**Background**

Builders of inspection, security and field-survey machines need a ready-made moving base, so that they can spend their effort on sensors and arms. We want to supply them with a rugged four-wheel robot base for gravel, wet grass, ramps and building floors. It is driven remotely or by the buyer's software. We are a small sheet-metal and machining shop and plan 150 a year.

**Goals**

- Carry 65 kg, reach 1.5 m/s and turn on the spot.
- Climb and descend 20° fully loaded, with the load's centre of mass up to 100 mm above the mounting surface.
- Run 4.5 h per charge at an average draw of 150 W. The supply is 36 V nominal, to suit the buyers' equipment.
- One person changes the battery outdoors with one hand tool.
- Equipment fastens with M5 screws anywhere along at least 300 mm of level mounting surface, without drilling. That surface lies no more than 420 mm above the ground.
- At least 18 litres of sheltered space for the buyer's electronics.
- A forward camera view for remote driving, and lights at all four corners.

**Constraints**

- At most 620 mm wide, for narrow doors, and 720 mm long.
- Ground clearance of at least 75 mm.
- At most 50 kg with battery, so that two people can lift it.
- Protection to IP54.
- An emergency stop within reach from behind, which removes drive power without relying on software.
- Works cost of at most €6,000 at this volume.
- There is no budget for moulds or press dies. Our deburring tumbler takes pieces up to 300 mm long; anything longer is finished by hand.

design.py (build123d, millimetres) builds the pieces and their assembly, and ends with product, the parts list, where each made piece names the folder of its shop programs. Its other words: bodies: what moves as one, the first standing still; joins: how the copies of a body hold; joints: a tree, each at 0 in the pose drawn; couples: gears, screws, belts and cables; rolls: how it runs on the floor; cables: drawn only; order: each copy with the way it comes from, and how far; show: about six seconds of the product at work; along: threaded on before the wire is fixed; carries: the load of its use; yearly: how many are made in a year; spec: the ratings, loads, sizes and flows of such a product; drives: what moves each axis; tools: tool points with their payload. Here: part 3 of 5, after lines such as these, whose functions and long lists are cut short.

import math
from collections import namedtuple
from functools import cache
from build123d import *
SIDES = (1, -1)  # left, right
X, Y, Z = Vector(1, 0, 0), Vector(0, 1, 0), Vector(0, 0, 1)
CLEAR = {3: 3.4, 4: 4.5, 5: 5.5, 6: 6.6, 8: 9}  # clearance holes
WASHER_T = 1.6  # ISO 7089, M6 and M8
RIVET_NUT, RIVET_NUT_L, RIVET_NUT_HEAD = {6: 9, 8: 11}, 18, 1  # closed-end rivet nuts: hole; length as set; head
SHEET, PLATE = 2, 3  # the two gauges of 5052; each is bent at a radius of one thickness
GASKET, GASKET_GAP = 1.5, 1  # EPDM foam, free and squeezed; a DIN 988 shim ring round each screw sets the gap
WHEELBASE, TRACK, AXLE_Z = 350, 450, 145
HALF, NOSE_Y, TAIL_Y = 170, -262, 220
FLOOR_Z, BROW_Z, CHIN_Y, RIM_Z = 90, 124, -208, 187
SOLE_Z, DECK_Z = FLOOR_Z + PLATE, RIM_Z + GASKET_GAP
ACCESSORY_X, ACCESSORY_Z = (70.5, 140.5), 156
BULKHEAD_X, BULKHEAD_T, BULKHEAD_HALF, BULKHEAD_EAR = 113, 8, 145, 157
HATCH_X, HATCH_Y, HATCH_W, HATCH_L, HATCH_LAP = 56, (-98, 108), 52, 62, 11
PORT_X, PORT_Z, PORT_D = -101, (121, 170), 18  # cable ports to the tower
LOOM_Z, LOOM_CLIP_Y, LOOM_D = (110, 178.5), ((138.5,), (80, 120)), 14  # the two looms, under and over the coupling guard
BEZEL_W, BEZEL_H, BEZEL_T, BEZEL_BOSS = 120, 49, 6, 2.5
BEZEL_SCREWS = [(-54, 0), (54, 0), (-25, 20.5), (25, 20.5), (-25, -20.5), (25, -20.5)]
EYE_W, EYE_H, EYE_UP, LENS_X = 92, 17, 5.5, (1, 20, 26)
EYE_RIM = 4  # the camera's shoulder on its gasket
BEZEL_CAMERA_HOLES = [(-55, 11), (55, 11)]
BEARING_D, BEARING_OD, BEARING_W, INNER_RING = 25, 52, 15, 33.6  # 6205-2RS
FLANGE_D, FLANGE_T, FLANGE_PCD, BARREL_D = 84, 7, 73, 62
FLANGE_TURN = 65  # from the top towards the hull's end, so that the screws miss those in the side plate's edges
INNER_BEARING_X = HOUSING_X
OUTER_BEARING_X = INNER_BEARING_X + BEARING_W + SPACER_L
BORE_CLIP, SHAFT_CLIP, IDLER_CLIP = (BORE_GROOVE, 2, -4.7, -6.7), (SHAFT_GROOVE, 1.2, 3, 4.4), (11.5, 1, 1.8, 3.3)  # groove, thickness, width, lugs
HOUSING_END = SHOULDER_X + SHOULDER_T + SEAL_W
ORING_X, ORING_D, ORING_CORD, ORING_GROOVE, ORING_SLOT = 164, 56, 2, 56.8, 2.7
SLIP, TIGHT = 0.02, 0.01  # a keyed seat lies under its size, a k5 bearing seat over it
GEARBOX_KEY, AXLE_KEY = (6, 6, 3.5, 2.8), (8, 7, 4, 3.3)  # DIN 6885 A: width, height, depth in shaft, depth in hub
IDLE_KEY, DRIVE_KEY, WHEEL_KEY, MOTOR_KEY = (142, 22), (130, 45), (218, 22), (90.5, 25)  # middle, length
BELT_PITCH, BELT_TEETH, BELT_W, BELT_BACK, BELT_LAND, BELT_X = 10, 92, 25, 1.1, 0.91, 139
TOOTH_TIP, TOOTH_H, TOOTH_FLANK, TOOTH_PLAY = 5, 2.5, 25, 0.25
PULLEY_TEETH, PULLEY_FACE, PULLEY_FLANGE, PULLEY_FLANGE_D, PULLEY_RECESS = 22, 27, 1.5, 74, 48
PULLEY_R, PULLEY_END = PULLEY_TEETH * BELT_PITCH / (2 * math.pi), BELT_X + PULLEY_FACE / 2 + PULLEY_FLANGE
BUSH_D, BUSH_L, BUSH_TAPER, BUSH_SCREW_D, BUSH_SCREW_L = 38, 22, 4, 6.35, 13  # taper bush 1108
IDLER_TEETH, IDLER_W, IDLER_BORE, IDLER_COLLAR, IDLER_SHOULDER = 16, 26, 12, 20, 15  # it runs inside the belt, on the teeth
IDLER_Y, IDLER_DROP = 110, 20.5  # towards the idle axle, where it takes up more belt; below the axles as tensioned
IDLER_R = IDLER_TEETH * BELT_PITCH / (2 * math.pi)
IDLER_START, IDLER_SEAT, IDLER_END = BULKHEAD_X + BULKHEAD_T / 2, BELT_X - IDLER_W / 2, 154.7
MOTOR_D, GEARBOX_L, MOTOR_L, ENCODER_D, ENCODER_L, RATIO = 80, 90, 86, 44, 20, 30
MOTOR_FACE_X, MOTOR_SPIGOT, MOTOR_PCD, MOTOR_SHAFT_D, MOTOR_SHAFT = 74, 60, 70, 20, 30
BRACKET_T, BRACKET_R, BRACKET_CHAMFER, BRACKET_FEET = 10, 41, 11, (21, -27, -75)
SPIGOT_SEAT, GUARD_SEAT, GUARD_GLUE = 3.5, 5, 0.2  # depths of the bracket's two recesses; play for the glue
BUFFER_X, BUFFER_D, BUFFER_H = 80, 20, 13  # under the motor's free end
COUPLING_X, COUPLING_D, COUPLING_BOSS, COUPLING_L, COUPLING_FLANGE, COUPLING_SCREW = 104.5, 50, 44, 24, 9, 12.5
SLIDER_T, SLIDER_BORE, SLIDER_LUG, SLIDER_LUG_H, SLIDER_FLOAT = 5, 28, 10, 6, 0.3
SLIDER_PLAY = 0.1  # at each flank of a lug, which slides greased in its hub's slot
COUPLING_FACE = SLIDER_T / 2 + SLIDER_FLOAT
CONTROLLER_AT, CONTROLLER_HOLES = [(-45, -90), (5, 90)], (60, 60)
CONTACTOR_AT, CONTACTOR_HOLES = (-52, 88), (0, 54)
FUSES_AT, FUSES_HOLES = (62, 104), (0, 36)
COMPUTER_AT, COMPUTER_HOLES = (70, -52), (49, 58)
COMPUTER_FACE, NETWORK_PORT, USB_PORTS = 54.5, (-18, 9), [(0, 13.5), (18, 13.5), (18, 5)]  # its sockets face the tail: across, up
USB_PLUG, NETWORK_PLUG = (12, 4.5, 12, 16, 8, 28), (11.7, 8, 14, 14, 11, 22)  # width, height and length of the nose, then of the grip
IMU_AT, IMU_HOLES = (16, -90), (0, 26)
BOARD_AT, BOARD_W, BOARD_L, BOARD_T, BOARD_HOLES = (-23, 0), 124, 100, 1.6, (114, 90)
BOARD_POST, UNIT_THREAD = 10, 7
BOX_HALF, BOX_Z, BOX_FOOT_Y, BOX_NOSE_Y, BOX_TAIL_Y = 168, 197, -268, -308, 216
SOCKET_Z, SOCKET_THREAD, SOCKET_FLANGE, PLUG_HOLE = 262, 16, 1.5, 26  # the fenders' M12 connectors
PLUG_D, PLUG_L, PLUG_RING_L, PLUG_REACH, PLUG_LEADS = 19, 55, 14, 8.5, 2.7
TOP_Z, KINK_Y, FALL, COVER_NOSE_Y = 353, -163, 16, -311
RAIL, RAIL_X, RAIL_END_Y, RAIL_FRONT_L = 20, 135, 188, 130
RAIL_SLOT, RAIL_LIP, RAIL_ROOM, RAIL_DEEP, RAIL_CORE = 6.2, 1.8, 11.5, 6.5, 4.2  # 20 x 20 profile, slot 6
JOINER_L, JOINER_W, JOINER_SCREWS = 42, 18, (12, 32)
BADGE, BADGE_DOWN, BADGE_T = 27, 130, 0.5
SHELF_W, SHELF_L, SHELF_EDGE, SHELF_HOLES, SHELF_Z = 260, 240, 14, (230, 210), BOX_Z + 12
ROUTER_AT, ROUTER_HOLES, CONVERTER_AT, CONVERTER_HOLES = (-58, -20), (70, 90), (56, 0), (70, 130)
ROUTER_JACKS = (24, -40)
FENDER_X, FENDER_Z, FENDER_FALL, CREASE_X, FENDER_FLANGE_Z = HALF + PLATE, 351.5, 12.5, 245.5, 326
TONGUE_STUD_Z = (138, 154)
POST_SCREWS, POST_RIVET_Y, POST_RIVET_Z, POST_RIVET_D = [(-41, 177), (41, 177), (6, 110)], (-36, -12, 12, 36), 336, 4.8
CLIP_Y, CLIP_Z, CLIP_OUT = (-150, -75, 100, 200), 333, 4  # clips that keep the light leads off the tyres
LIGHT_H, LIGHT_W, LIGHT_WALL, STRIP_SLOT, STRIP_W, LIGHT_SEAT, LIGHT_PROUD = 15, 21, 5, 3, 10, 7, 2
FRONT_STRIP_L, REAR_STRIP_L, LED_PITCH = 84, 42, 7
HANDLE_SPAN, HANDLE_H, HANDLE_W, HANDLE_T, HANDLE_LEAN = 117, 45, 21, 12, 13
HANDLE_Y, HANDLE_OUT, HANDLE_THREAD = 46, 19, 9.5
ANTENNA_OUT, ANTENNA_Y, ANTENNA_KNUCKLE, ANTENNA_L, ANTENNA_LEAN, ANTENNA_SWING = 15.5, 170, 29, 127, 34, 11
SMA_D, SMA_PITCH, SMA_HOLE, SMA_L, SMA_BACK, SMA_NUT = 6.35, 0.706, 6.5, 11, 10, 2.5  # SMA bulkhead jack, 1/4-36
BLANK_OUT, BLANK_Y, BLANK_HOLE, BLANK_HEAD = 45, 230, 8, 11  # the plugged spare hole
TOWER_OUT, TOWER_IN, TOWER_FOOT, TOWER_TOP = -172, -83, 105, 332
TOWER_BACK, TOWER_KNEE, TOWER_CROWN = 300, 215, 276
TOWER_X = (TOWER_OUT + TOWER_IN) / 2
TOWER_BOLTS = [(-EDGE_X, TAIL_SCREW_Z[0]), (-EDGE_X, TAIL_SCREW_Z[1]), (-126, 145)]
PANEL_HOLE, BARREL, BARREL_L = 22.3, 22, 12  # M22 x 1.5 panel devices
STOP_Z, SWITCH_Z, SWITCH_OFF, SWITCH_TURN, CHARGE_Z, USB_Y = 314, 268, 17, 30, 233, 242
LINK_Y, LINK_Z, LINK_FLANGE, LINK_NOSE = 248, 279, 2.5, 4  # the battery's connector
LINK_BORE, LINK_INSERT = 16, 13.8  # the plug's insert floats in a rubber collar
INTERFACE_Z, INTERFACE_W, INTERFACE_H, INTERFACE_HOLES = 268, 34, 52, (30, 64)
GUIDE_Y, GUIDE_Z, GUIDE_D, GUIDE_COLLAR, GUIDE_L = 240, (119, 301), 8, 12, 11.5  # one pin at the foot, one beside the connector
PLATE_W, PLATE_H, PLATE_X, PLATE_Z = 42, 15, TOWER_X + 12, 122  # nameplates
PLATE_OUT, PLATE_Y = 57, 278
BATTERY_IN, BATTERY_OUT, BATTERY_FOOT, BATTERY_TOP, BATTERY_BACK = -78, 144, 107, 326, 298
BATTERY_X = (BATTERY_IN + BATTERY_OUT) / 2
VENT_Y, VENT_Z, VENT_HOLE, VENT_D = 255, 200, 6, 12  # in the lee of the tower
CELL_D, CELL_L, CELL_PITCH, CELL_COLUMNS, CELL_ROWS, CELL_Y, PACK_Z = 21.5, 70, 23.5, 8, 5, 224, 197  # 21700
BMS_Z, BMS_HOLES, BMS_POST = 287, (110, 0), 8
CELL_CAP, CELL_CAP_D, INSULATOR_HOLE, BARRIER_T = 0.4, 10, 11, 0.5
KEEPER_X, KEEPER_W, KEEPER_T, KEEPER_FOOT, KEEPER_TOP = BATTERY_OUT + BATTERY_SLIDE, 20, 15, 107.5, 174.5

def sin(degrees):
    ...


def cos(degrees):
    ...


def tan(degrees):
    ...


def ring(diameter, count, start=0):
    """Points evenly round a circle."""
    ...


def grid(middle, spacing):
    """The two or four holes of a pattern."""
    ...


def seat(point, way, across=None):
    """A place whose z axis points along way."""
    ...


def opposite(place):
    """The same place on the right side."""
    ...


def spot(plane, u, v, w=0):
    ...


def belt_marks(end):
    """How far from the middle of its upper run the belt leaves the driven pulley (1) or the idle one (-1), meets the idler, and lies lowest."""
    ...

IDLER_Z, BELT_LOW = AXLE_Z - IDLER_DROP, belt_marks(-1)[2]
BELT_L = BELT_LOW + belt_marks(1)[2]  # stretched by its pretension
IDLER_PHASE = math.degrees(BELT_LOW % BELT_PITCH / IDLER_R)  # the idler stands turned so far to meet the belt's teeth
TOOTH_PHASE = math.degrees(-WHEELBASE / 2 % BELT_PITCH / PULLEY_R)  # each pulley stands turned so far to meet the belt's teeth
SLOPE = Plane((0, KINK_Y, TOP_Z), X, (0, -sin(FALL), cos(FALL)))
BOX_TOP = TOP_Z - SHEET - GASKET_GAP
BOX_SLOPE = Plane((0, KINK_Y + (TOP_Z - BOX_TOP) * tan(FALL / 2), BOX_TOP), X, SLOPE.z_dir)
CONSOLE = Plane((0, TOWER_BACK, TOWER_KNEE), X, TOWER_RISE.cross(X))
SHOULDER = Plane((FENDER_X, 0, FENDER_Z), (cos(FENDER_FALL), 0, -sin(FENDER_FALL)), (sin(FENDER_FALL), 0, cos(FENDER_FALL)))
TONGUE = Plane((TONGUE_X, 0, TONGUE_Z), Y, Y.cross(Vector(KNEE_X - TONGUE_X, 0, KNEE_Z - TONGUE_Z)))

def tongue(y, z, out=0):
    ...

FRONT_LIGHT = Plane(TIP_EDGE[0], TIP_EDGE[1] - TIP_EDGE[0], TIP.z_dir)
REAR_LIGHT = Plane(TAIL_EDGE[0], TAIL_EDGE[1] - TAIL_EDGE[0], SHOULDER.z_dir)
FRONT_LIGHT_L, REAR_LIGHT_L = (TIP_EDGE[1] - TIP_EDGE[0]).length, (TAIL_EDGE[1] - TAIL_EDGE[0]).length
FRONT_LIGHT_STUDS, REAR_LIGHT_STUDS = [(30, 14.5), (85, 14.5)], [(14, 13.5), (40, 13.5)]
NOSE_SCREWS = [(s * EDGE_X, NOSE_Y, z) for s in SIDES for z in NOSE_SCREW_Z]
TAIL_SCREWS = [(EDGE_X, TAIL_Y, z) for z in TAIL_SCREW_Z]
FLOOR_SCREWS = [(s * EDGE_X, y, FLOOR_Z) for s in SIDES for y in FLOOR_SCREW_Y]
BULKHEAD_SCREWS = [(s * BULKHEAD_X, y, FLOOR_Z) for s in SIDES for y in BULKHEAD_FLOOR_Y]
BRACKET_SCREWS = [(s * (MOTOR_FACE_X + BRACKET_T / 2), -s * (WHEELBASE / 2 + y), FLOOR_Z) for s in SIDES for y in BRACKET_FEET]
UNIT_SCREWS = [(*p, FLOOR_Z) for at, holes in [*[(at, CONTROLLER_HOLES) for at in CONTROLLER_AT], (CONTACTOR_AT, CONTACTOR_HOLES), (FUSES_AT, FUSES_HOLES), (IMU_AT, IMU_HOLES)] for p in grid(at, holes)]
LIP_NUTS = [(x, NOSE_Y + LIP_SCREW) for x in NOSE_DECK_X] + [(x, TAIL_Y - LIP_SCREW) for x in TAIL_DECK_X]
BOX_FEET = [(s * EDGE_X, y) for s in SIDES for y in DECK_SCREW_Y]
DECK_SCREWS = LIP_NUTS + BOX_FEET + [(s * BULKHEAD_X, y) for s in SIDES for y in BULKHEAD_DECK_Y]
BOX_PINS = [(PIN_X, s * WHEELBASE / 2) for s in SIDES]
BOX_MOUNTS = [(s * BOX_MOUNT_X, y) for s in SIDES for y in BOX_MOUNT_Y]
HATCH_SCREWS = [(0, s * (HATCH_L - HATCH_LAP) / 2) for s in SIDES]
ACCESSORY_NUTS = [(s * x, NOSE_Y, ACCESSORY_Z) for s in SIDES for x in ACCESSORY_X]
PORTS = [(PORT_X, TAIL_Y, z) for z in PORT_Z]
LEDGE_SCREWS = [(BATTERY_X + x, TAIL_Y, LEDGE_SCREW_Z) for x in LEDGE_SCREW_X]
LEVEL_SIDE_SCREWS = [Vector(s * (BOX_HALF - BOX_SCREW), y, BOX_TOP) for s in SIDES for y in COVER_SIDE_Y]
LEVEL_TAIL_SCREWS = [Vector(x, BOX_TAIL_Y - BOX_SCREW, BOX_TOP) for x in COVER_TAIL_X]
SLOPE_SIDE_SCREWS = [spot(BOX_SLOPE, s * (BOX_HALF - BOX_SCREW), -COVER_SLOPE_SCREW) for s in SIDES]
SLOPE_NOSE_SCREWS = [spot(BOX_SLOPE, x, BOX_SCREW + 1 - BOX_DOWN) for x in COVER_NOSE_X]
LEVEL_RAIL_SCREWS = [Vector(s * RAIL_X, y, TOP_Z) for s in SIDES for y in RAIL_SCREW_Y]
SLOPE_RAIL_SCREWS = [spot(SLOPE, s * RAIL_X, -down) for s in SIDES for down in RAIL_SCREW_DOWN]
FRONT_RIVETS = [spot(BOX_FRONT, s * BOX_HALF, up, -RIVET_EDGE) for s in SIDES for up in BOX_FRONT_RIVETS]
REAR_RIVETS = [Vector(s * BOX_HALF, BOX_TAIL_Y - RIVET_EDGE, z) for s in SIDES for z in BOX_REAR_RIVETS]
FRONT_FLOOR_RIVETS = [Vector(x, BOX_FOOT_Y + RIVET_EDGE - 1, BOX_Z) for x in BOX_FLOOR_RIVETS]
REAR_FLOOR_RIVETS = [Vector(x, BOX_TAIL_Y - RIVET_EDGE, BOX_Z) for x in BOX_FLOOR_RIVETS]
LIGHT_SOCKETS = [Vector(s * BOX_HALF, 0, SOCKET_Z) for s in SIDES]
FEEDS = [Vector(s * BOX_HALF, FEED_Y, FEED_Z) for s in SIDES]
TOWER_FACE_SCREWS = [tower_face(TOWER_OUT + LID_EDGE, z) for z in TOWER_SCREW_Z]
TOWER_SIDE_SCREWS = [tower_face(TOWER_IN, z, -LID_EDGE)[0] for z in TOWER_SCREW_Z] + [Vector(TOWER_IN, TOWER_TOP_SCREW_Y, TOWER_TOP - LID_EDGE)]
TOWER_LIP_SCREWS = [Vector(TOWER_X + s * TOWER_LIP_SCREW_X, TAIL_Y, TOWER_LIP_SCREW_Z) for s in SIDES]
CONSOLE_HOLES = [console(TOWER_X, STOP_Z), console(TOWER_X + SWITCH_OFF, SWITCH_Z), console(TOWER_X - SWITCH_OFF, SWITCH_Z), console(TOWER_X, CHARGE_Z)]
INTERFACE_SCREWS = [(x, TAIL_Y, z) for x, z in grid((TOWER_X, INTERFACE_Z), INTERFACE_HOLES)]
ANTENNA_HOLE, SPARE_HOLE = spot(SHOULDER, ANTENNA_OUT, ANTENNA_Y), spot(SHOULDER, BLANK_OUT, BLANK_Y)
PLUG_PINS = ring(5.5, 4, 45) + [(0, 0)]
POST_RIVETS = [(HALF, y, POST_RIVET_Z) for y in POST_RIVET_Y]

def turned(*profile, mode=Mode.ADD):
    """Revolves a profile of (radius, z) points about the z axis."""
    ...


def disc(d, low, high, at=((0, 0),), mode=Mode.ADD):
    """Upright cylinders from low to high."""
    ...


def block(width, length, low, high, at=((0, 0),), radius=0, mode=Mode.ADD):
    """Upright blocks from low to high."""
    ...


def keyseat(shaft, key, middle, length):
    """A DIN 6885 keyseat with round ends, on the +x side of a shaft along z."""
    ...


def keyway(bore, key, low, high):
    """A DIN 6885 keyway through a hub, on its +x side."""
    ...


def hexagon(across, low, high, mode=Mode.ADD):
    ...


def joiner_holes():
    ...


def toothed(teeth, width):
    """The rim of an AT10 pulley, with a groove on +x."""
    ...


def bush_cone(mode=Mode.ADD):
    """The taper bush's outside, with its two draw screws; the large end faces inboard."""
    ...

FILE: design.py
@cache
def make_pulley():
    """Its inboard face is recessed for the coupling."""
    start = 2 * BELT_X - PULLEY_END
    with BuildPart() as pulley:
        toothed(PULLEY_TEETH, PULLEY_FACE)
        disc(PULLEY_FLANGE_D, start, start + PULLEY_FLANGE)
        disc(PULLEY_FLANGE_D, PULLEY_END - PULLEY_FLANGE, PULLEY_END)
        disc(PULLEY_RECESS, start, PULLEY_END - BUSH_L, mode=Mode.SUBTRACT)
        bush_cone(Mode.SUBTRACT)
    return pulley.part


@cache
def make_taper_bush():
    """Slit opposite its keyway. The screws that draw it shut on the axle are drawn as one with it."""
    start = PULLEY_END - BUSH_L
    with BuildPart() as bush:
        bush_cone()
        disc(BEARING_D - SLIP, start, PULLEY_END, mode=Mode.SUBTRACT)
        keyway(BEARING_D, AXLE_KEY, start, PULLEY_END)
        block(BUSH_D, 1.5, start, PULLEY_END, [(-BUSH_D / 2, 0)], mode=Mode.SUBTRACT)
        disc(3.2, start, start + 4, ring(BUSH_D - 1, 2, 90), Mode.SUBTRACT)
    return bush.part

@cache
def make_idler_roller():
    with BuildPart() as roller:
        toothed(IDLER_TEETH, IDLER_W - 1)
        disc(IDLER_SHOULDER + 0.1, IDLER_SEAT, IDLER_SEAT + IDLER_W, mode=Mode.SUBTRACT)
    return roller.part


def belt_point(along, out):
    """A point beside the pitch line, which starts at the middle of the upper run; x points up and y to the driven pulley."""
    along = (along + BELT_LOW) % BELT_L - BELT_LOW
    end = math.copysign(1, along)
    leave, meet, _ = belt_marks(end)
    run, wrap = abs(along) - WHEELBASE / 2, leave - WHEELBASE / 2
    turn = math.degrees(min(max(run, 0), wrap) / PULLEY_R)
    straight = min(run, 0) + max(run - wrap, 0)
    x, y = (PULLEY_R + out) * cos(turn) - straight * sin(turn), WHEELBASE / 2 + (PULLEY_R + out) * sin(turn) + straight * cos(turn)
    if abs(along) > meet:
        turn += math.degrees((abs(along) - meet) / IDLER_R)
        x, y = (IDLER_R + out) * cos(turn) - IDLER_DROP, (IDLER_R + out) * sin(turn) - end * IDLER_Y
    return x, end * y


@cache
def make_belt():
    """Its teeth stand at their free pitch, and its stretch lies in the lower run."""
    tip, root = TOOTH_TIP / 2, TOOTH_TIP / 2 + TOOTH_H * tan(TOOTH_FLANK)
    back, tooth = lambda along: belt_point(along, BELT_BACK), [(-root, 0), (-tip, TOOTH_H), (tip, TOOTH_H), (root, 0)]
    with BuildPart() as belt:
        with BuildSketch(Plane.XY.offset(BELT_X - BELT_W / 2)):
            with BuildLine():
                Line(back(-WHEELBASE / 2), back(WHEELBASE / 2))
                for s in SIDES:
                    leave, meet, _ = belt_marks(s)
                    ThreePointArc(back(s * WHEELBASE / 2), back(s * (WHEELBASE / 2 + PULLEY_R)), back(s * leave))
                    Line(back(s * leave), back(s * meet))
                ThreePointArc(back(belt_marks(1)[1]), back(-BELT_LOW), back(-belt_marks(-1)[1]))
            make_face()
            Polygon(*[belt_point((k - BELT_TEETH // 2) * BELT_PITCH + along, -BELT_LAND - deep) for k in range(BELT_TEETH) for along, deep in tooth], align=None, mode=Mode.SUBTRACT)
        extrude(amount=BELT_W, dir=Z)
    return belt.part


@cache
def make_coupling_hub(bore, key):
    """Its slotted face lies on z = 0; the slot runs along y, and keyway and set screw lie on +x."""
    r, outer, boss = bore / 2, COUPLING_D / 2, COUPLING_BOSS / 2
    with BuildPart() as hub:
        turned((r + 0.5, 0), (outer - 1, 0), (outer, 1), (outer, COUPLING_FLANGE), (boss, COUPLING_FLANGE), (boss, COUPLING_L - 1), (boss - 1, COUPLING_L), (r + 0.5, COUPLING_L), (r, COUPLING_L - 0.5), (r, 0.5))
        keyway(bore, key, 0, COUPLING_L)
        block(SLIDER_LUG, COUPLING_D, 0, SLIDER_LUG_H, mode=Mode.SUBTRACT)
        with BuildSketch(Plane.YZ.offset(r)):
            with Locations((0, COUPLING_SCREW)):
                Circle(2.5)
        extrude(amount=outer, mode=Mode.SUBTRACT)
    return hub.part


@cache
def make_coupling_slider():
    """A ring with a pair of lugs on each face, at right angles."""
    lug, high = SLIDER_LUG - 2 * SLIDER_PLAY, SLIDER_T / 2 + SLIDER_LUG_H
    with BuildPart() as slider:
        block(lug, COUPLING_D, 0, high)
        block(COUPLING_D, lug, -high, 0)
        disc(COUPLING_D, -SLIDER_T / 2, SLIDER_T / 2)
        disc(COUPLING_D - 1, -high, high, mode=Mode.INTERSECT)
        disc(SLIDER_BORE, -high, high, mode=Mode.SUBTRACT)
    return slider.part


@cache
def make_gearbox():
    """Ring gear case of the two planetary stages."""
    r, face, back = MOTOR_D / 2, MOTOR_FACE_X, MOTOR_FACE_X - GEARBOX_L
    with BuildPart() as case:
        turned((MOTOR_SHAFT_D / 2, face + 3), (MOTOR_SPIGOT / 2 - SLIP, face + 3), (MOTOR_SPIGOT / 2 - SLIP, face), (r - 1, face), (r, face - 1), (r, back + 1), (r - 1, back), (6, back), (6, back + 6), (28, back + 6),
               (28, face - 22), (MOTOR_SHAFT_D / 2, face - 22))
        disc(6, face - 14, face, ring(MOTOR_PCD, 4, 45), Mode.SUBTRACT)
    return case.part


@cache
def make_gearbox_output():
    """Planet carrier and keyed shaft."""
    r, face, back = (MOTOR_SHAFT_D - SLIP) / 2, MOTOR_FACE_X, MOTOR_FACE_X - GEARBOX_L
    with BuildPart() as output:
        turned((0, face + MOTOR_SHAFT), (r - 0.5, face + MOTOR_SHAFT), (r, face + MOTOR_SHAFT - 0.5), (r, face - 22.1), (27, face - 22.1), (27, back + 6.1), (5.5, back + 6.1), (5.5, back + 22), (0, back + 22))
        keyseat(MOTOR_SHAFT_D, GEARBOX_KEY, *MOTOR_KEY)
    return output.part


@cache
def make_motor():
    """Stator and case, with the plug for phases and Hall sensors."""
    r, front = MOTOR_D / 2, MOTOR_FACE_X - GEARBOX_L
    back = front - MOTOR_L
    with BuildPart() as case:
        turned((5, front), (r - 1, front), (r, front - 1), (r, back + 2), (r - 2, back), (5, back), (5, back + 9), (22, back + 9), (22, front - 9), (5, front - 9))
        block(16, 10, back + 8, back + 26, [(0, -r - 1)], 2)
    return case.part


@cache
def make_motor_rotor():
    r, front = 5 - SLIP, MOTOR_FACE_X - GEARBOX_L
    back = front - MOTOR_L
    with BuildPart() as rotor:
        turned((0, front + 21), (r, front + 21), (r, front - 9.1), (21.3, front - 9.1), (21.3, back + 9.1), (r, back + 9.1), (r, back - 14), (0, back - 14))
    return rotor.part


@cache
def make_encoder():
    r, front = ENCODER_D / 2, MOTOR_FACE_X - GEARBOX_L - MOTOR_L
    with BuildPart() as encoder:
        turned((6, front), (r, front), (r, front - ENCODER_L + 2), (r - 2, front - ENCODER_L), (0, front - ENCODER_L), (0, front - 16), (6, front - 16))
    return encoder.part


# ---------------------------------------------------------------- bought electrics and fittings

def housed(size, holes, plugs=()):
    """A closed unit that stands on four or two M4 holes; plugs are (x, y, width, length, height) on its top."""
    with BuildPart() as unit:
        block(size[0], size[1], 0, size[2], radius=3)
        for x, y, width, length, height in plugs:
            block(width, length, size[2], size[2] + height, [(x, y)])
        disc(4, 0, UNIT_THREAD, grid((0, 0), holes), Mode.SUBTRACT)
    return unit.part


@cache
def make_controller():
    return housed((70, 70, 18), CONTROLLER_HOLES, [(0, -24, 50, 12, 9), (0, 24, 50, 12, 9)])


def make_fuse_block():
    return housed((40, 46, 16), FUSES_HOLES, [(x, 0, 7, 24, 10) for x in (-12, 0, 12)] + [(0, 18, 32, 6, 5)])


def make_imu():
    return housed((24, 34, 10), IMU_HOLES, [(0, 0, 8, 8, 4)])


def make_router():
    return housed((83, 102, 30), ROUTER_HOLES, [(0, 40, 60, 14, 4)] + [(s * ROUTER_JACKS[0], ROUTER_JACKS[1], 8, 8, 8) for s in SIDES])


def make_converter():
    return housed((84, 144, 34), CONVERTER_HOLES, [(x, 0, 3, 130, 8) for x in range(-36, 37, 12)])


def make_contactor():
    with BuildPart() as contactor:
        block(18, CONTACTOR_HOLES[1] + 12, 0, UNIT_THREAD + 1, radius=6)
        disc(40, 0, 40)
        disc(9, 40, 46, [(0, s * 10) for s in SIDES])
        disc(4, 0, UNIT_THREAD, grid((0, 0), CONTACTOR_HOLES), Mode.SUBTRACT)
    return contactor.part


def make_computer():
    """Its sockets open at the board's end."""
    with BuildPart() as computer:
        block(56, 85, 0, BOARD_T, [(0, 10)], 3)
        block(52, 18, BOARD_T, 17, [(0, COMPUTER_FACE - 9)])
        block(3, 40, BOARD_T, 14, [(x, 0) for x in range(-15, 16, 6)])
        disc(3.2, 0, BOARD_T, grid((0, 0), COMPUTER_HOLES), Mode.SUBTRACT)
        for (x, z), (wide, high, deep, *_) in [(NETWORK_PORT, NETWORK_PLUG)] + [(port, USB_PLUG) for port in USB_PORTS]:
            block(wide, deep, z - high / 2, z + high / 2, [(x, COMPUTER_FACE - deep / 2)], mode=Mode.SUBTRACT)
    return computer.part


@cache
def make_lead_plug(wide, high, deep, grip_wide, grip_high, grip_long):
    """A USB-A or RJ45 plug; its nose points to -z."""
    with BuildPart() as plug:
        block(wide, high, -deep, 0)
        block(grip_wide, grip_high, 0, grip_long - 8, radius=2)
        disc(7, grip_long - 8, grip_long)
    return plug.part


def make_camera():
    """Its nose fills the bezel's eye; z points forward."""
    shoulder = -BEZEL_T - GASKET_GAP
    with BuildPart() as camera:
        block(EYE_W - 0.4, EYE_H - 0.4, shoulder, BEZEL_BOSS - 1, [(0, EYE_UP)], 3.5)
        block(EYE_W + 2 * EYE_RIM, EYE_H + 2 * EYE_RIM, -BEZEL_T - 20, shoulder, [(0, EYE_UP)], 4)
        block(BEZEL_W, 10, -BEZEL_T - 3, shoulder, [(0, BEZEL_CAMERA_HOLES[0][1])], 2)
        disc(8, shoulder, -BEZEL_T, BEZEL_CAMERA_HOLES)
        disc(CLEAR[3], -BEZEL_T - 3, -BEZEL_T, BEZEL_CAMERA_HOLES, Mode.SUBTRACT)
        disc(4, BEZEL_BOSS - 3, BEZEL_BOSS, [(x, EYE_UP) for x in LENS_X], Mode.SUBTRACT)
    return camera.part


def panel_device(*head, depth=28):
    """A head on an M22 x 1.5 barrel, with the contacts behind it."""
    r = BARREL / 2
    with BuildPart() as device:
        turned(*head, (r, 0), (r, -BARREL_L), (r - 1.5, -BARREL_L), (r - 1.5, -depth), (0, -depth))
    return device.part


def make_stop_switch():
    return panel_device((0, 20), (11, 20), (11, 12), (15, 10), (15, 0), depth=22)


def make_stop_mushroom():
    with BuildPart() as cap:
        disc(40, 26, 39)
        fillet(cap.edges().sort_by(Axis.Z)[-1], 8)
        disc(26, 20, 26)
    return cap.part


def make_power_switch():
    return panel_device((0, 7), (11, 7), (11, 11), (13.5, 11), (14.5, 10), (14.5, 0))


def make_power_lens():
    with BuildPart() as lens:
        disc(21.6, 7, 12)
        fillet(lens.edges().sort_by(Axis.Z)[-1], 1.5)
    return lens.part


def make_battery_switch():
    with BuildPart() as switch:
        add(panel_device((0, 12), (11, 12), (11, 11), (13.5, 11), (14.5, 10), (14.5, 0)))
        with BuildSketch(Plane.XY.offset(12)):
            RectangleRounded(6, 22, 2.5, rotation=-SWITCH_TURN)
        extrude(amount=13)
    return switch.part


def make_charge_socket():
    """With its fluted cap, and the button that the cap's tether hangs on."""
    with BuildPart() as socket:
        add(panel_device((0, 19), (3, 19), (3, 17), (12, 17), (13.5, 15.5), (13.5, 4), (16, 4), (16, 0), depth=22))
        disc(6, 6, 17, ring(31, 10), Mode.SUBTRACT)
    return socket.part


def make_usb_port():
    return panel_device((0, 13), (9, 13), (9, 18.5), (11.5, 18.5), (12, 18), (12, 12), (11, 12), (11, 3), (14, 3), (14, 0), depth=13)


def make_battery_socket():
    """Its mouth is countersunk."""
    r, floor = LINK_BORE / 2, LINK_FLANGE - LINK_NOSE
    return panel_device((0, floor), (r, floor), (r, LINK_FLANGE - 1), (r + 1, LINK_FLANGE), (16, LINK_FLANGE), (16, 0), depth=16)


def make_battery_plug():
    r, tip = LINK_INSERT / 2, LINK_FLANGE + LINK_NOSE
    return panel_device((0, tip), (r - 0.7, tip), (r, tip - 1), (r, LINK_FLANGE), (16, LINK_FLANGE), (16, 0), depth=14)


def make_battery_plug_collar():
    r, outer = LINK_INSERT / 2, LINK_BORE / 2 + 0.15
    with BuildPart() as collar:
        turned((r, LINK_FLANGE), (outer, LINK_FLANGE), (outer, LINK_FLANGE + 2), (r, LINK_FLANGE + 3))
    return collar.part


@cache
def make_antenna_jack():
    """The sealing face of its hexagon lies on z = 0 and its thread points to +z; the lead leaves at the back."""
    with BuildPart() as jack:
        disc(SMA_D, 0, SMA_L)
        hexagon(9.5, -2.5, 0)
        disc(5, -SMA_BACK, -2.5)
    return jack.part


@cache
def make_antenna_nut():
    with BuildPart() as nut:
        hexagon(8, 0, SMA_NUT)
        disc(SMA_D, 0, SMA_NUT, mode=Mode.SUBTRACT)
    return nut.part


@cache
def make_antenna():
    """Screws onto the jack, whose panel is z = 0; the blade leans towards +y at the knuckle."""
    blade = Plane((0, 0, ANTENNA_KNUCKLE), X, (0, sin(ANTENNA_LEAN), cos(ANTENNA_LEAN)))
    foot, seat_z = SMA_NUT + 1.5, SMA_L - SHEET
    with BuildPart() as antenna:
        turned((SMA_D / 2, foot), (4.5, foot), (5, foot + 0.5), (5, 12), (4.4, 12), (4.4, 13), (5.2, 13), (5.2, ANTENNA_KNUCKLE - 4), (3, ANTENNA_KNUCKLE - 4), (3, ANTENNA_KNUCKLE),
               (0, ANTENNA_KNUCKLE), (0, seat_z), (SMA_D / 2, seat_z))
        with Locations(Plane.YZ * Pos(0, ANTENNA_KNUCKLE)):
            Cylinder(4.5, 9)
        for up, thick, wide in [(2, 10, 10), (26, 12.5, 13), (38, 4.5, 13), (ANTENNA_L - 6, 4, 12), (ANTENNA_L, 3, 6)]:
            with BuildSketch(blade.offset(up)):
                RectangleRounded(thick, wide, 0.45 * thick)
        loft(ruled=True)
    return antenna.part


@cache
def make_hole_plug():
    """Four fingers snap behind the sheet."""
    r = BLANK_HOLE / 2 - 0.05
    with BuildPart() as plug:
        turned((0, 1.5), (BLANK_HEAD / 2 - 1, 1.5), (BLANK_HEAD / 2, 1), (BLANK_HEAD / 2, 0), (r, 0), (r, -SHEET), (r + 0.4, -SHEET - 0.4), (r - 0.5, -8), (r - 1, -8), (r - 1, 0), (0, 0))
        block(1.3, BLANK_HEAD, -8, -0.8, mode=Mode.SUBTRACT)
        block(BLANK_HEAD, 1.3, -8, -0.8, mode=Mode.SUBTRACT)
    return plug.part


@cache
def make_light_socket():
    """Its flat flange lies on z = 0, and the plug screws in from +z."""
    r = SOCKET_THREAD / 2
    with BuildPart() as socket:
        turned((0, SOCKET_FLANGE - 9), (6, SOCKET_FLANGE - 9), (6, SOCKET_FLANGE), (10, SOCKET_FLANGE), (10, 0), (r, 0), (r, -15), (0, -15))
    return socket.part


@cache
def make_plug_body():
    """M12 A, 5 pins; it goes into the socket towards -z."""
    with BuildPart() as body:
        disc(10, 0.4, PLUG_RING_L + 1.4)
        disc(PLUG_D, PLUG_RING_L + 0.1, PLUG_L - 10)
        disc(PLUG_D - 1.6, PLUG_L - 10, PLUG_L)
        disc(1.4, PLUG_L - 10, PLUG_L, ring(PLUG_D - 1.6, 12), Mode.SUBTRACT)  # the gland nut's grip
        disc(4, PLUG_L - 12, PLUG_L, [(0, s * PLUG_LEADS) for s in SIDES], Mode.SUBTRACT)  # the gland seals two leads
        disc(8.7, 0, PLUG_REACH + 0.5, mode=Mode.SUBTRACT)
        block(0.7, 0.5, 0.4, PLUG_REACH + 0.9, [(0, 4.35)])  # the key
        disc(1.06, 0, PLUG_RING_L, PLUG_PINS, Mode.SUBTRACT)
    return body.part


@cache
def make_plug_ring():
    with BuildPart() as nut:
        disc(12, 0, PLUG_RING_L)
        chamfer(nut.faces().sort_by(Axis.Z)[0].edges(), 0.4)
        with BuildSketch(Plane.XY.offset(PLUG_REACH)):
            Circle(10)
            with PolarLocations(10, 24):
                Rectangle(0.7, 0.7, mode=Mode.SUBTRACT)
        extrude(amount=PLUG_RING_L - PLUG_REACH)
        disc(10.2, 0, PLUG_RING_L, mode=Mode.SUBTRACT)
    return nut.part


@cache
def make_plug_pins():
    with BuildPart() as pins:
        disc(1, 1.5, PLUG_RING_L, PLUG_PINS)
        chamfer(pins.faces().group_by(Axis.Z)[0].edges(), 0.2)
    return pins.part


@cache
def make_cable_clip():
    """The lead runs along y."""
    with BuildPart() as clip:
        block(10, 12, 0, CLIP_OUT + 3.2)
        with Locations(Plane.XZ * Pos(0, CLIP_OUT)):
            Cylinder(2.1, 12, mode=Mode.SUBTRACT)
    return clip.part


@cache
def make_loom_clip():
    """The loom runs along y."""
    out = BULKHEAD_X - BULKHEAD_T / 2 + PORT_X
    with BuildPart() as clip:
        block(LOOM_D + 2, 12, 0, out + LOOM_D / 2 + 1)
        with Locations(Plane.XZ * Pos(0, out)):
            Cylinder(LOOM_D / 2, 12, mode=Mode.SUBTRACT)
    return clip.part


def make_vent():
    with BuildPart() as vent:
        disc(VENT_D, 0, 0.4)
    return vent.part


@cache
def make_buffer():
    with BuildPart() as buffer:
        turned((0, 0), (BUFFER_D / 2, 0), (BUFFER_D / 2 - 1, BUFFER_H), (0, BUFFER_H))
    return buffer.part


def make_interface_panel():
    """Power, Ethernet and light sockets; z points forward from the inside of the tower's front wall."""
    with BuildPart() as panel:
        block(INTERFACE_W + 8, INTERFACE_H + 20, -4, 0, radius=3)
        block(INTERFACE_W, INTERFACE_H, -10, SHEET + 2, radius=2)
        block(18, 11, 0, SHEET + 2, [(0, y) for y in (-16, 0, 16)], 1, Mode.SUBTRACT)
        disc(3, -4, 0, grid((0, 0), INTERFACE_HOLES), Mode.SUBTRACT)
    return panel.part


@cache
def make_cell():
    """Plus is at the top."""
    r = CELL_D / 2
    with BuildPart() as cell:
        turned((0, 0), (r, 0), (r, CELL_L - CELL_CAP), (CELL_CAP_D / 2, CELL_L - CELL_CAP), (CELL_CAP_D / 2, CELL_L), (0, CELL_L))
    return cell.part


def make_bms():
    with BuildPart() as bms:
        block(BMS_HOLES[0] + 10, 30, 0, BOARD_T, radius=2)
        block(BMS_HOLES[0] - 14, 26, BOARD_T, 9)
        disc(3.2, 0, BOARD_T, grid((0, 0), BMS_HOLES), Mode.SUBTRACT)
    return bms.part


def make_plunger_body():
    with BuildPart() as body:
        disc(8, -15, 0)
        hexagon(10, 0, 5)
        disc(4.06, -15, 5, mode=Mode.SUBTRACT)
    return body.part


def make_plunger_pin():
    with BuildPart() as pin:
        turned((0, -19), (1.7, -19), (2, -18.7), (2, 5), (4.5, 5), (4.5, 11), (7, 15), (7, 19), (5, 21), (0, 21))
    return pin.part


@cache
def make_light_strip(length):
    """Its adhesive back lies on y = 0."""
    with BuildPart() as strip:
        block(length, 0.6, 0, STRIP_W, [(0, -0.3)])
        block(5, 1.6, 2.5, 7.5, [((k + 0.5) * LED_PITCH - length / 2, -1.4) for k in range(round(length / LED_PITCH))])
    return strip.part


@cache
def make_handle():
    """A bow with splayed legs, along x."""
    foot, top = HANDLE_SPAN / 2 + 2, HANDLE_H - HANDLE_T / 2
    with BuildPart() as handle:
        with BuildLine(Plane.XZ) as path:
            lean = HANDLE_LEAN / top
            FilletPolyline((-foot - 5 * lean, -5), (HANDLE_LEAN - foot, top), (foot - HANDLE_LEAN, top), (foot + 5 * lean, -5), radius=17)
        with BuildSketch(Plane(path.line @ 0, Y, path.line % 0)):
            RectangleRounded(HANDLE_W, HANDLE_T, 5.5)
        sweep()
        split(bisect_by=Plane.XY)
        disc(6, 0, HANDLE_THREAD, grid((0, 0), (HANDLE_SPAN, 0)), Mode.SUBTRACT)
    return handle.part

# ---------------------------------------------------------------- where the copies stand, and the order in which they go in

AT, JOINS, BODIES = {}, [], {"chassis": []}
HERE = [Location()]


def put(name, places, join=None, to=None):
    """Lists copies of a piece, and gives their names."""
    known = AT.setdefault(name, [])
    known += places
    copies = [f"{name}-{k + 1}" for k in range(len(known) - len(places), len(known))]
    JOINS.extend([copy, to[0], join] for copy in copies if join)
    return copies


def facing(way, points, shift=0, across=None):
    """Places that look along way, shifted so far along it."""
    return [seat(Vector(p) + Vector(way) * shift, way, across) for p in points]


def on(place, z, points=((0, 0),), flip=False):
    """Places on a level of another place's frame."""
    return [place * Pos(*p, z) * Rot(180 * flip, 0, 0) for p in points]


def bring(copies, way=None, travel=60, **more):
    return [{"put": copies, **({"from": list(way), "travel": travel} if way else {}), **more}]


def fit(copies, travel=30, sign=1):
    """Brings each copy in along its own z axis."""
    ways = {}
    for copy in copies:
        name, k = copy.rsplit("-", 1)
        ways.setdefault(tuple(round(v * sign, 5) + 0 for v in Plane(AT[name][int(k) - 1]).z_dir), []).append(copy)
    return [step for way, names in ways.items() for step in bring(names, way, travel)]


def group(name, steps, way=None, travel=60, **more):
    return [{"group": name, "steps": steps}] + bring(["@" + name], way, travel, **more)


def clinch(d, places, sheet):
    return fit(put(f"Clinch nut M{d}", places, "press", sheet), 8)


def lid_nuts(places, sheet):
    """Behind both sheets of a lap whose screws stand at these places."""
    return clinch(3, [nut for place in places for nut in on(place, -2 * SHEET, flip=True)], sheet)


def sideways(points):
    """Places that look away from the robot's middle."""
    return [seat(p, X * math.copysign(1, p.X)) for p in points]


def hull_steps():
    tub = put("Hull tub", HERE)
    window = seat((0, NOSE_Y + PLATE, ACCESSORY_Z), -Y, X)
    posts = facing(Z, [(*p, FLOOR_Z) for p in grid(BOARD_AT, BOARD_HOLES) + grid(COMPUTER_AT, COMPUTER_HOLES)])
    camera = (bring(put("Camera bezel", [window], "glue", tub)) + fit(put("Camera gasket", on(window, -BEZEL_T, [(0, EYE_UP)], True))) + bring(put("Camera", [window]), Y)
              + fit(put("Cap screw M3x8", on(window, -BEZEL_T - 3, BEZEL_CAMERA_HOLES, True))))
    return (bring(tub)
            + clinch(4, facing(-Z, [(*p, RIM_Z) for p in LIP_NUTS], PLATE) + facing(-Y, [(x, TAIL_Y, z) for x, z in TOWER_BOLTS[2:]], PLATE), tub)
            + fit(put("Blind standoff M3x10", posts, "press", tub), 15, -1)
            + fit(put("Rivet nut M6", facing(-Y, ACCESSORY_NUTS), "crimp", tub))
            + fit(put("Motor buffer", [Pos(-s * BUFFER_X, -s * WHEELBASE / 2, SOLE_Z) for s in SIDES], "glue", tub), 110)
            + bring(put("Battery ledge", [Pos(BATTERY_X, TAIL_Y, BATTERY_FOOT)]), Y) + fit(put("Sealing screw M5x12", facing(-Y, LEDGE_SCREWS, PLATE)))
            + group("camera", camera, path=[[0, 40, 0], [0, 0, 80]]) + fit(put("Sealing screw M3x8", on(window, PLATE, BEZEL_SCREWS))))


def corner(side, end, turn=0):
    """The frame of an axle: z points outward and x up. The motors drive the front left and the rear right one."""
    return seat((0, end * WHEELBASE / 2, AXLE_Z), X * side, Z) * Rot(0, 0, -side * end * turn)


def wheel_name(side, end):
    return f"{'front' if end < 0 else 'rear'} {'left' if side > 0 else 'right'} wheel"


def side_name(side):
    return "left" if side > 0 else "right"


def turning(side, end, copies):
    """Counts copies to a wheel's body."""
    BODIES.setdefault(wheel_name(side, end), []).extend(copies)
    return copies


def key_place(axis, shaft, key, middle):
    return [axis * Plane((shaft / 2 - key[2], 0, middle), Z, X).location]


def coupling_steps(side, name, place, shaft, key):
    """A coupling hub slides onto its shaft, and its set screw bears on the key."""
    screw = place * seat((shaft / 2 - key[2] + key[1] + 6, 0, COUPLING_SCREW), X)
    return fit(turning(side, -side, put(name, [place])), 40, -1) + fit(turning(side, -side, put("Set screw M5x6", [screw])), 50)


def motor_steps(side):
    end, name, turns = -side, side_name(side), lambda *piece: turning(side, -side, put(*piece))
    fixed, axis = corner(side, end), corner(side, end, TOOTH_PHASE)
    shaft = axis * Rot(0, 0, 90)  # the coupling's two slots cross
    BODIES[f"{name} rotor"] = rotor = put("Motor rotor", [fixed])
    unit = put("Gearbox", [fixed]) + put("Motor", [fixed]) + put("Encoder", [fixed]) + rotor + turns("Gearbox output", [shaft])
    bracket = put("Motor bracket", on(fixed, MOTOR_FACE_X))
    guard = fit(put("Coupling guard", on(fixed, MOTOR_FACE_X + BRACKET_T - GUARD_SEAT), "glue", bracket))
    steps = (bring(unit) + fit(turns("Key 6x6x25", key_place(shaft, MOTOR_SHAFT_D, GEARBOX_KEY, MOTOR_KEY[0])), 40)
             + coupling_steps(side, "Coupling", on(shaft, COUPLING_X - COUPLING_FACE, flip=True)[0], MOTOR_SHAFT_D, GEARBOX_KEY)
             + group(f"{name} bracket", bring(bracket) + guard, X * side) + fit(put("Cap screw M6x20", on(fixed, MOTOR_FACE_X + BRACKET_T, ring(MOTOR_PCD, 4, 45))), 70)
             + fit(turns("Coupling slider", on(axis, COUPLING_X)), 40))
    return (group(f"{name} motor", steps, path=[[0, -25 * end, 0], [0, 0, 120]])
            + fit(put("Sealing screw M6x16", facing(-Z, [p for p in BRACKET_SCREWS if p[0] * side > 0]))))


def computer_port(port, out=0):
    return COMPUTER_AT[0] + port[0], COMPUTER_AT[1] + COMPUTER_FACE + out, FLOOR_Z + BOARD_POST + port[1]


def electronics_steps():
    board_z = FLOOR_Z + BOARD_POST
    units = [put("Motor controller", [Pos(*at, SOLE_Z) for at in CONTROLLER_AT]), put("Contactor", [Pos(*CONTACTOR_AT, SOLE_Z)]), put("Fuse block", [Pos(*FUSES_AT, SOLE_Z)]), put("Inertial unit", [Pos(*IMU_AT, SOLE_Z)])]
    boards = put("Safety board", [Pos(*BOARD_AT, board_z)]) + put("Computer", [Pos(*COMPUTER_AT, board_z)])
    return (bring(sum(units, []), Z, 110) + fit(put("Sealing screw M4x8", facing(-Z, UNIT_SCREWS))) + bring(boards, Z, 110)
            + fit(put("Button screw M3x5", on(Location(), board_z + BOARD_T, grid(BOARD_AT, BOARD_HOLES) + grid(COMPUTER_AT, COMPUTER_HOLES))), 100)
            + fit(put("USB plug", facing(Y, map(computer_port, USB_PORTS), across=X), "press", boards[1:]) + put("Network plug", facing(Y, [computer_port(NETWORK_PORT)], across=X)), 15))


def bulkhead_steps(side):
    name, axis = side_name(side), seat((0, side * IDLER_Y, IDLER_Z), X * side, Z)
    washer = BULKHEAD_X - BULKHEAD_T / 2
    BODIES[f"{name} idler"] = roller = put("Idler roller", [axis * Rot(0, 0, IDLER_PHASE)])
    idler = bring(put("Idler pin", [axis])) + fit(put("Idler sleeve", on(axis, IDLER_SEAT)) + roller, 40) + fit(put("Circlip 12", on(axis, IDLER_SEAT + IDLER_W)))
    plate = put("Bulkhead", [Pos(side * BULKHEAD_X, 0, 0) * Rot(0, 0, 180 * (side < 0))])
    steps = (bring(plate) + group(f"{name} idler", idler, X * side)
             + fit(put("Washer M8", on(axis, washer, flip=True))) + fit(put("Cap screw M8x20", on(axis, washer - WASHER_T, flip=True)), 40))
    if side < 0:
        steps += fit(put("Loom clip", facing(X, [(-washer, y, z) for z, places in zip(LOOM_Z, LOOM_CLIP_Y) for y in places], across=Z), "glue", plate))
    return group(f"{name} bulkhead", steps, Z, 110) + fit(put("Sealing screw M4x12", facing(-Z, [p for p in BULKHEAD_SCREWS if p[0] * side > 0])))


def cartridge_steps(side, end):
    """The axle is pressed into the outer bearing while the open housing lets a sleeve back its inner ring; the inner bearing is then pressed on by its own inner ring."""
    fixed, axis, out, driven = corner(side, end, FLANGE_TURN), corner(side, end, TOOTH_PHASE), X * side, side != end
    turns = lambda *piece: turning(side, end, put(*piece))
    housing = put("Bearing housing", [fixed])
    outer, inner = put("Bearing outer ring", on(fixed, INNER_BEARING_X) + on(fixed, OUTER_BEARING_X)), turns("Bearing inner ring", on(axis, INNER_BEARING_X) + on(axis, OUTER_BEARING_X))
    shaft = turns("Drive axle" if driven else "Idle axle", [axis])
    JOINS.extend([[copy, shaft[0], "press"] for copy in inner] + [[outer[0], housing[0], "glue"]])
    steps = (bring(housing) + bring([outer[1], inner[1]], -out) + fit(put("Circlip 52", on(fixed, OUTER_BEARING_X - BORE_CLIP[1])), 40, -1) + bring(shaft, out, 120)
             + fit(turns("Bearing spacer", on(axis, INNER_BEARING_X + BEARING_W)), 90, -1) + bring([outer[0], inner[0]], -out, 80)
             + fit(turns("Circlip 25", on(axis, INNER_BEARING_X - SHAFT_CLIP[1])), 60, -1)
             + bring(put("Shaft seal", on(fixed, HOUSING_END, flip=True), "press", housing), out) + fit(put("O-ring", on(fixed, ORING_X)), 70, -1))
    key = turns("Key 8x7x45", key_place(axis, BEARING_D, AXLE_KEY, DRIVE_KEY[0])) if driven else turns("Key 8x7x22", key_place(axis, BEARING_D, AXLE_KEY, IDLE_KEY[0]))
    return (group(wheel_name(side, end) + " cartridge", steps, out, 110) + fit(put("Cap screw M6x16", on(fixed, HALF + FLANGE_T, ring(FLANGE_PCD, 4))), 70) + fit(key, 60))


def belt_steps(side):
    """The belt goes onto the axles together with its pulleys, whose bushes are then drawn tight from inboard. To change it, lift the deck and draw the side."""
    pulleys = []
    for end, shaft in ((-side, "Drive axle"), (side, "Idle axle")):
        axis = corner(side, end, TOOTH_PHASE)
        pulleys += turning(side, end, put("Pulley", [axis]) + put("Taper bush", [axis], "clamp", [f"{shaft}-{len(AT[shaft])}"]))
    belt = bring(put("Belt", [seat((0, 0, AXLE_Z), X * side, Z)]), in_place="wound")  # it is endless, and is looped over the two loose pulleys
    return group(f"{side_name(side)} belt", bring(pulleys) + belt, -X * side)


def side_steps(side):
    name, mine, tub = side_name(side), lambda points: [p for p in points if p[0] * side > 0], ["Hull tub-1"]
    steps = (bring(put(f"{name.title()} side plate", HERE, "glue", tub)) + cartridge_steps(side, -side) + cartridge_steps(side, side) + belt_steps(side)
             + coupling_steps(side, "Axle coupling", on(corner(side, -side, TOOTH_PHASE), COUPLING_X + COUPLING_FACE)[0], BEARING_D, AXLE_KEY))
    steps = group(f"{name} side", steps, X * side, 80) + fit(put("Sealing screw M4x12", facing(-Y, mine(NOSE_SCREWS)) + facing(-Z, mine(FLOOR_SCREWS))))
    if side > 0:
        steps += bring(put("Battery keeper", HERE, "glue", tub), Y) + fit(put("Sealing screw M4x25", facing(Y, TAIL_SCREWS, KEEPER_T)), 40)
    return steps


def panel_steps(devices):
    """Each device, given as its pieces and its place, goes in from outside and takes a nut."""
    return [step for names, place in devices
            for step in fit([copy for name in names for copy in put(name, [place])], 45) + fit(put("Panel nut", on(place, -SHEET, flip=True)), 12 if "USB port" in names else 30)]

def tower_steps():
    interface = seat((TOWER_X, TAIL_Y + SHEET, INTERFACE_Z), -Y, X)
    pins = facing(X, [(TOWER_IN, GUIDE_Y, z) for z in GUIDE_Z])
    shell, face_screws, side_screws = put("Tower body", HERE), [seat(*screw) for screw in TOWER_FACE_SCREWS], facing(X, TOWER_SIDE_SCREWS)
    body = (bring(shell) + lid_nuts(face_screws, shell) + panel_steps([(["Battery socket"], seat((TOWER_IN, LINK_Y, LINK_Z), X, Y))])
            + bring(put("Interface panel", [interface]), Y, 100) + fit(put("Sealing screw M3x6", facing(-Y, INTERFACE_SCREWS)))
            + fit(put("Guide pin", pins)) + fit(put("Sealing screw M4x8", [place for pin in pins for place in on(pin, -SHEET, flip=True)])))
    bolts = put("Sealing screw M4x12", facing(Y, [(x, TAIL_Y, z) for x, z in TOWER_BOLTS[:2]], SHEET)) + put("Sealing screw M4x8", facing(Y, [(x, TAIL_Y, z) for x, z in TOWER_BOLTS[2:]], SHEET))
    sheet = put("Tower panel", HERE)
    devices = zip([["Stop switch", "Stop mushroom"], ["Power switch", "Power lens"], ["Battery switch"], ["Charge socket"], ["USB port"]],
                  facing(CONSOLE.z_dir, CONSOLE_HOLES, across=X) + facing(Z, [(TOWER_X, USB_Y, TOWER_TOP)], across=X))
    panel = (bring(sheet) + lid_nuts(side_screws, sheet) + clinch(4, facing(Y, TOWER_LIP_SCREWS, 2 * SHEET), sheet) + panel_steps(list(devices))
             + fit(put("Nameplate", facing(Y, [(PLATE_X, TOWER_BACK, PLATE_Z)], across=X), "glue", sheet)))
    return (group("tower", body, Y) + fit(bolts, 100) + fit(put("Port grommet", facing(Y, PORTS, SHEET)), 100) + group("tower panel", panel, Y, 100)
            + fit(put("Sealing screw M3x6", face_screws + side_screws)) + fit(put("Sealing screw M4x8", facing(-Y, TOWER_LIP_SCREWS))))


def deck_steps():
    top, sheet = DECK_Z + PLATE, put("Deck", [Pos(0, 0, DECK_Z)])
    under = lambda points: on(Location(), DECK_Z, points, True)
    hatches, screws = [(HATCH_X, y) for y in HATCH_Y], [(HATCH_X + x, middle + y) for middle in HATCH_Y for x, y in HATCH_SCREWS]
    deck = bring(sheet) + fit(put("Rivet nut M6", on(Location(), top, BOX_MOUNTS), "crimp", sheet)) + clinch(4, under(BOX_PINS), sheet) + clinch(3, under(screws), sheet)
    return (fit(put("Deck gasket", [Pos(0, 0, RIM_Z)]), 170) + fit(put("Shim ring 4", on(Location(), RIM_Z, DECK_SCREWS)))
            + group("deck", deck, path=[[0, 0, 20], [0, -20, 0], [0, 0, 160]]) + fit(put("Sealing screw M4x12", on(Location(), top, DECK_SCREWS)))
            + fit(put("Hatch gasket", on(Location(), top, hatches))) + fit(put("Shim ring 3", on(Location(), top, screws))) + fit(put("Hatch", on(Location(), top + GASKET_GAP, hatches)))
            + fit(put("Sealing screw M3x10", on(Location(), top + GASKET_GAP + SHEET, screws))) + fit(put("Box pin", on(Location(), top, BOX_PINS)))
            + fit(put("Pin gasket", on(Location(), top, BOX_PINS), "glue", sheet)) + fit(put("Box spacer", on(Location(), top + RIVET_NUT_HEAD, BOX_MOUNTS)))
            + fit(put("Interface gasket", facing(-Y, [(TOWER_X, TAIL_Y, INTERFACE_Z)], across=X), "glue", ["Tower body-1"])))


def jack_steps(place, aside):
    """An antenna jack is brought behind its sheet, comes through it, and takes a nut."""
    return bring(put("Antenna jack", on(place, -SHEET)), path=[[round(-40 * v, 2) + 0 for v in Plane(place).z_dir], aside]) + fit(put("Antenna nut", [place]), 20)


def box_steps():
    body = put("Box body", HERE)
    front, rear = put("Box front", HERE, "glue", body), put("Box rear", HERE, "glue", body)
    level, slope = lambda points: facing(-Z, points, SHEET), lambda points: facing(-SLOPE.z_dir, points, SHEET)
    shell = (bring(body) + clinch(4, level(LEVEL_SIDE_SCREWS) + slope(SLOPE_SIDE_SCREWS), body) + fit(put("Blind standoff M4x12", on(Location(), BOX_Z, grid((0, 0), SHELF_HOLES)), "press", body), 20, -1)
             + group("box front", bring(front) + clinch(4, slope(SLOPE_NOSE_SCREWS), front), path=[[0, -30, 0], [0, -60, 0]])
             + group("box rear", bring(rear) + clinch(4, level(LEVEL_TAIL_SCREWS), rear), Y)
             + fit(put("Rivet", sideways(FRONT_RIVETS + REAR_RIVETS) + facing(-Z, FRONT_FLOOR_RIVETS + REAR_FLOOR_RIVETS)), 15)
             + fit(put("Fender socket", sideways(LIGHT_SOCKETS))) + fit(put("Socket nut", [nut for place in sideways(LIGHT_SOCKETS) for nut in on(place, -SHEET, flip=True)]))
             + [step for place in sideways(FEEDS) for step in jack_steps(place, [0, 0, 80])] + fit(put("Box foot", on(Location(), BOX_Z, BOX_FEET, True), "glue", body)))
    top = SHELF_Z + SHEET
    shelf = (bring(put("Shelf", [Pos(0, 0, SHELF_Z)])) + bring(put("Router", [Pos(*ROUTER_AT, top)]) + put("Power converter", [Pos(*CONVERTER_AT, top)]), Z)
             + fit(put("Button screw M4x8", on(Location(), SHELF_Z, grid(ROUTER_AT, ROUTER_HOLES) + grid(CONVERTER_AT, CONVERTER_HOLES), True))))
    return (group("box", shell, Z, 170) + fit(put("Sealing screw M6x20", on(Location(), BOX_Z + SHEET, BOX_MOUNTS)), 180)
            + group("shelf", shelf, Z, 160) + fit(put("Button screw M4x6", on(Location(), top, grid((0, 0), SHELF_HOLES))), 160)
            + fit(put("Level gasket", [Pos(BOX_SLOPE.origin)])) + fit(put("Slope gasket", [BOX_SLOPE.location]))
            + fit(put("Shim ring 4", facing(Z, LEVEL_SIDE_SCREWS + LEVEL_TAIL_SCREWS) + facing(SLOPE.z_dir, SLOPE_SIDE_SCREWS + SLOPE_NOSE_SCREWS))))


def rail_steps(side):
    mitre, mine = Vector(side * RAIL_X, KINK_Y - RAIL / 2 * tan(FALL / 2), TOP_Z + RAIL / 2), lambda points: [p for p in points if p.X * side > 0]
    steps = []
    for name, plane, way, screws in [("Level", Plane.XY, Y, mine(LEVEL_RAIL_SCREWS)), ("Slope", SLOPE, -SLOPE.y_dir, mine(SLOPE_RAIL_SCREWS))]:
        up, flank = plane.z_dir, [mitre + X * side * RAIL / 2 + way * k for k in JOINER_SCREWS]
        nuts = put("Slot nut", facing(-up, screws, -RAIL_LIP, X) + facing(X * side, flank, -RAIL_LIP, up))
        rail = bring(put(f"{name} rail", [seat(mitre, way, up.cross(way))])) + bring(nuts, way, 400)
        steps += group(f"{side_name(side)} {name.lower()} rail", rail, up) + fit(put("Sealing screw M5x8", facing(-up, screws, SHEET)))
    up = Vector(0, -sin(FALL / 2), cos(FALL / 2))
    joiner = seat(mitre + X * side * RAIL / 2, X * side, up.cross(X * side))
    return steps + fit(put("Rail joiner", [joiner])) + fit(put("Cap screw M5x8", on(joiner, PLATE, joiner_holes())))


def cover_steps():
    sheet = put("Cover", HERE)
    cover = bring(sheet) + rail_steps(1) + rail_steps(-1) + fit(put("Badge", on(SLOPE.location, 0, [(0, -BADGE_DOWN)]), "glue", sheet))
    screws = facing(Z, LEVEL_SIDE_SCREWS + LEVEL_TAIL_SCREWS, TOP_Z - BOX_TOP) + facing(SLOPE.z_dir, SLOPE_SIDE_SCREWS + SLOPE_NOSE_SCREWS, TOP_Z - BOX_TOP)
    return group("cover", cover, Z, 80) + fit(put("Cover screw", screws))


def handle_steps(place):
    return fit(put("Handle", [place])) + fit(put("Sealing screw M6x10", on(place, -SHEET, grid((0, 0), (HANDLE_SPAN, 0)), True)), 20)


def fender_steps(side):
    name, mine = side_name(side).title(), lambda places: [p if side > 0 else opposite(p) for p in places]
    sheet = put(f"{name} fender", HERE)
    studs = facing(-TONGUE.z_dir, [tongue(0, z) for z in TONGUE_STUD_Z])
    steps = bring(sheet) + fit(put("Stud M4x12", mine(studs), "press", sheet), 20, -1)
    for end, plane, length, strip, holes in [("front", FRONT_LIGHT, FRONT_LIGHT_L, FRONT_STRIP_L, FRONT_LIGHT_STUDS), ("rear", REAR_LIGHT, REAR_LIGHT_L, REAR_STRIP_L, REAR_LIGHT_STUDS)]:
        diffuser = put(f"{name} {end} diffuser", mine([plane.location]))
        leds = put(f"{end.title()} light strip", mine(on(plane.location, -STRIP_W - 1, [(length / 2, LIGHT_WALL + STRIP_SLOT)])), "glue", diffuser)
        steps += (fit(put("Stud M3x15", mine(on(plane.location, SHEET, holes, True)), "press", sheet), 20, -1)
                  + group(f"{side_name(side)} {end} light", bring(diffuser) + fit(leds), -Plane(mine([plane.location])[0]).z_dir, 20)
                  + fit(put("Lock nut M3", mine(on(plane.location, -LIGHT_SEAT, holes, True))), 15))
    steps += handle_steps(mine([seat(spot(SHOULDER, HANDLE_OUT, HANDLE_Y), SHOULDER.z_dir, Y)])[0])
    if side > 0:
        steps += fit(put("Nameplate", [seat(spot(SHOULDER, PLATE_OUT, PLATE_Y), SHOULDER.z_dir, Y)], "glue", sheet))
    mast = seat(ANTENNA_HOLE, SHOULDER.z_dir, SHOULDER.x_dir)
    steps += (jack_steps(mine([mast])[0], [0, 0, -240]) + fit(put("Antenna", mine([mast * Rot(0, 0, ANTENNA_SWING)])))
              + fit(put("Hole plug", mine([seat(SPARE_HOLE, SHOULDER.z_dir, Y)]), "snap", sheet))
              + fit(put("Cable clip", mine(facing(X, [(FENDER_X + SHEET, y, CLIP_Z) for y in CLIP_Y], across=Z)), "glue", sheet), 15)
              + bring(put(f"{name} fender post", HERE), Plane(mine(studs)[0]).z_dir, 120) + fit(put("Post rivet", mine(facing(-X, POST_RIVETS))), 15)
              + fit(put("Lock nut M4", mine([place for stud in studs for place in on(stud, SHEET + PLATE)])), 20))
    plug = mine(facing(X, [(BOX_HALF, 0, SOCKET_Z)], SOCKET_FLANGE - PLUG_REACH, Z))
    return (group(f"{side_name(side)} fender", steps, X * side, 120) + fit(put("Cap screw M5x12", mine(facing(X, [(HALF, y, z) for y, z in POST_SCREWS], PLATE))), 110)
            + bring([copy for part in ("body", "ring", "pins") for copy in put(f"Fender plug {part}", plug)], path=[[15 * side, 0, 0], [0, -150, 0], [120 * side, 0, 0]]))
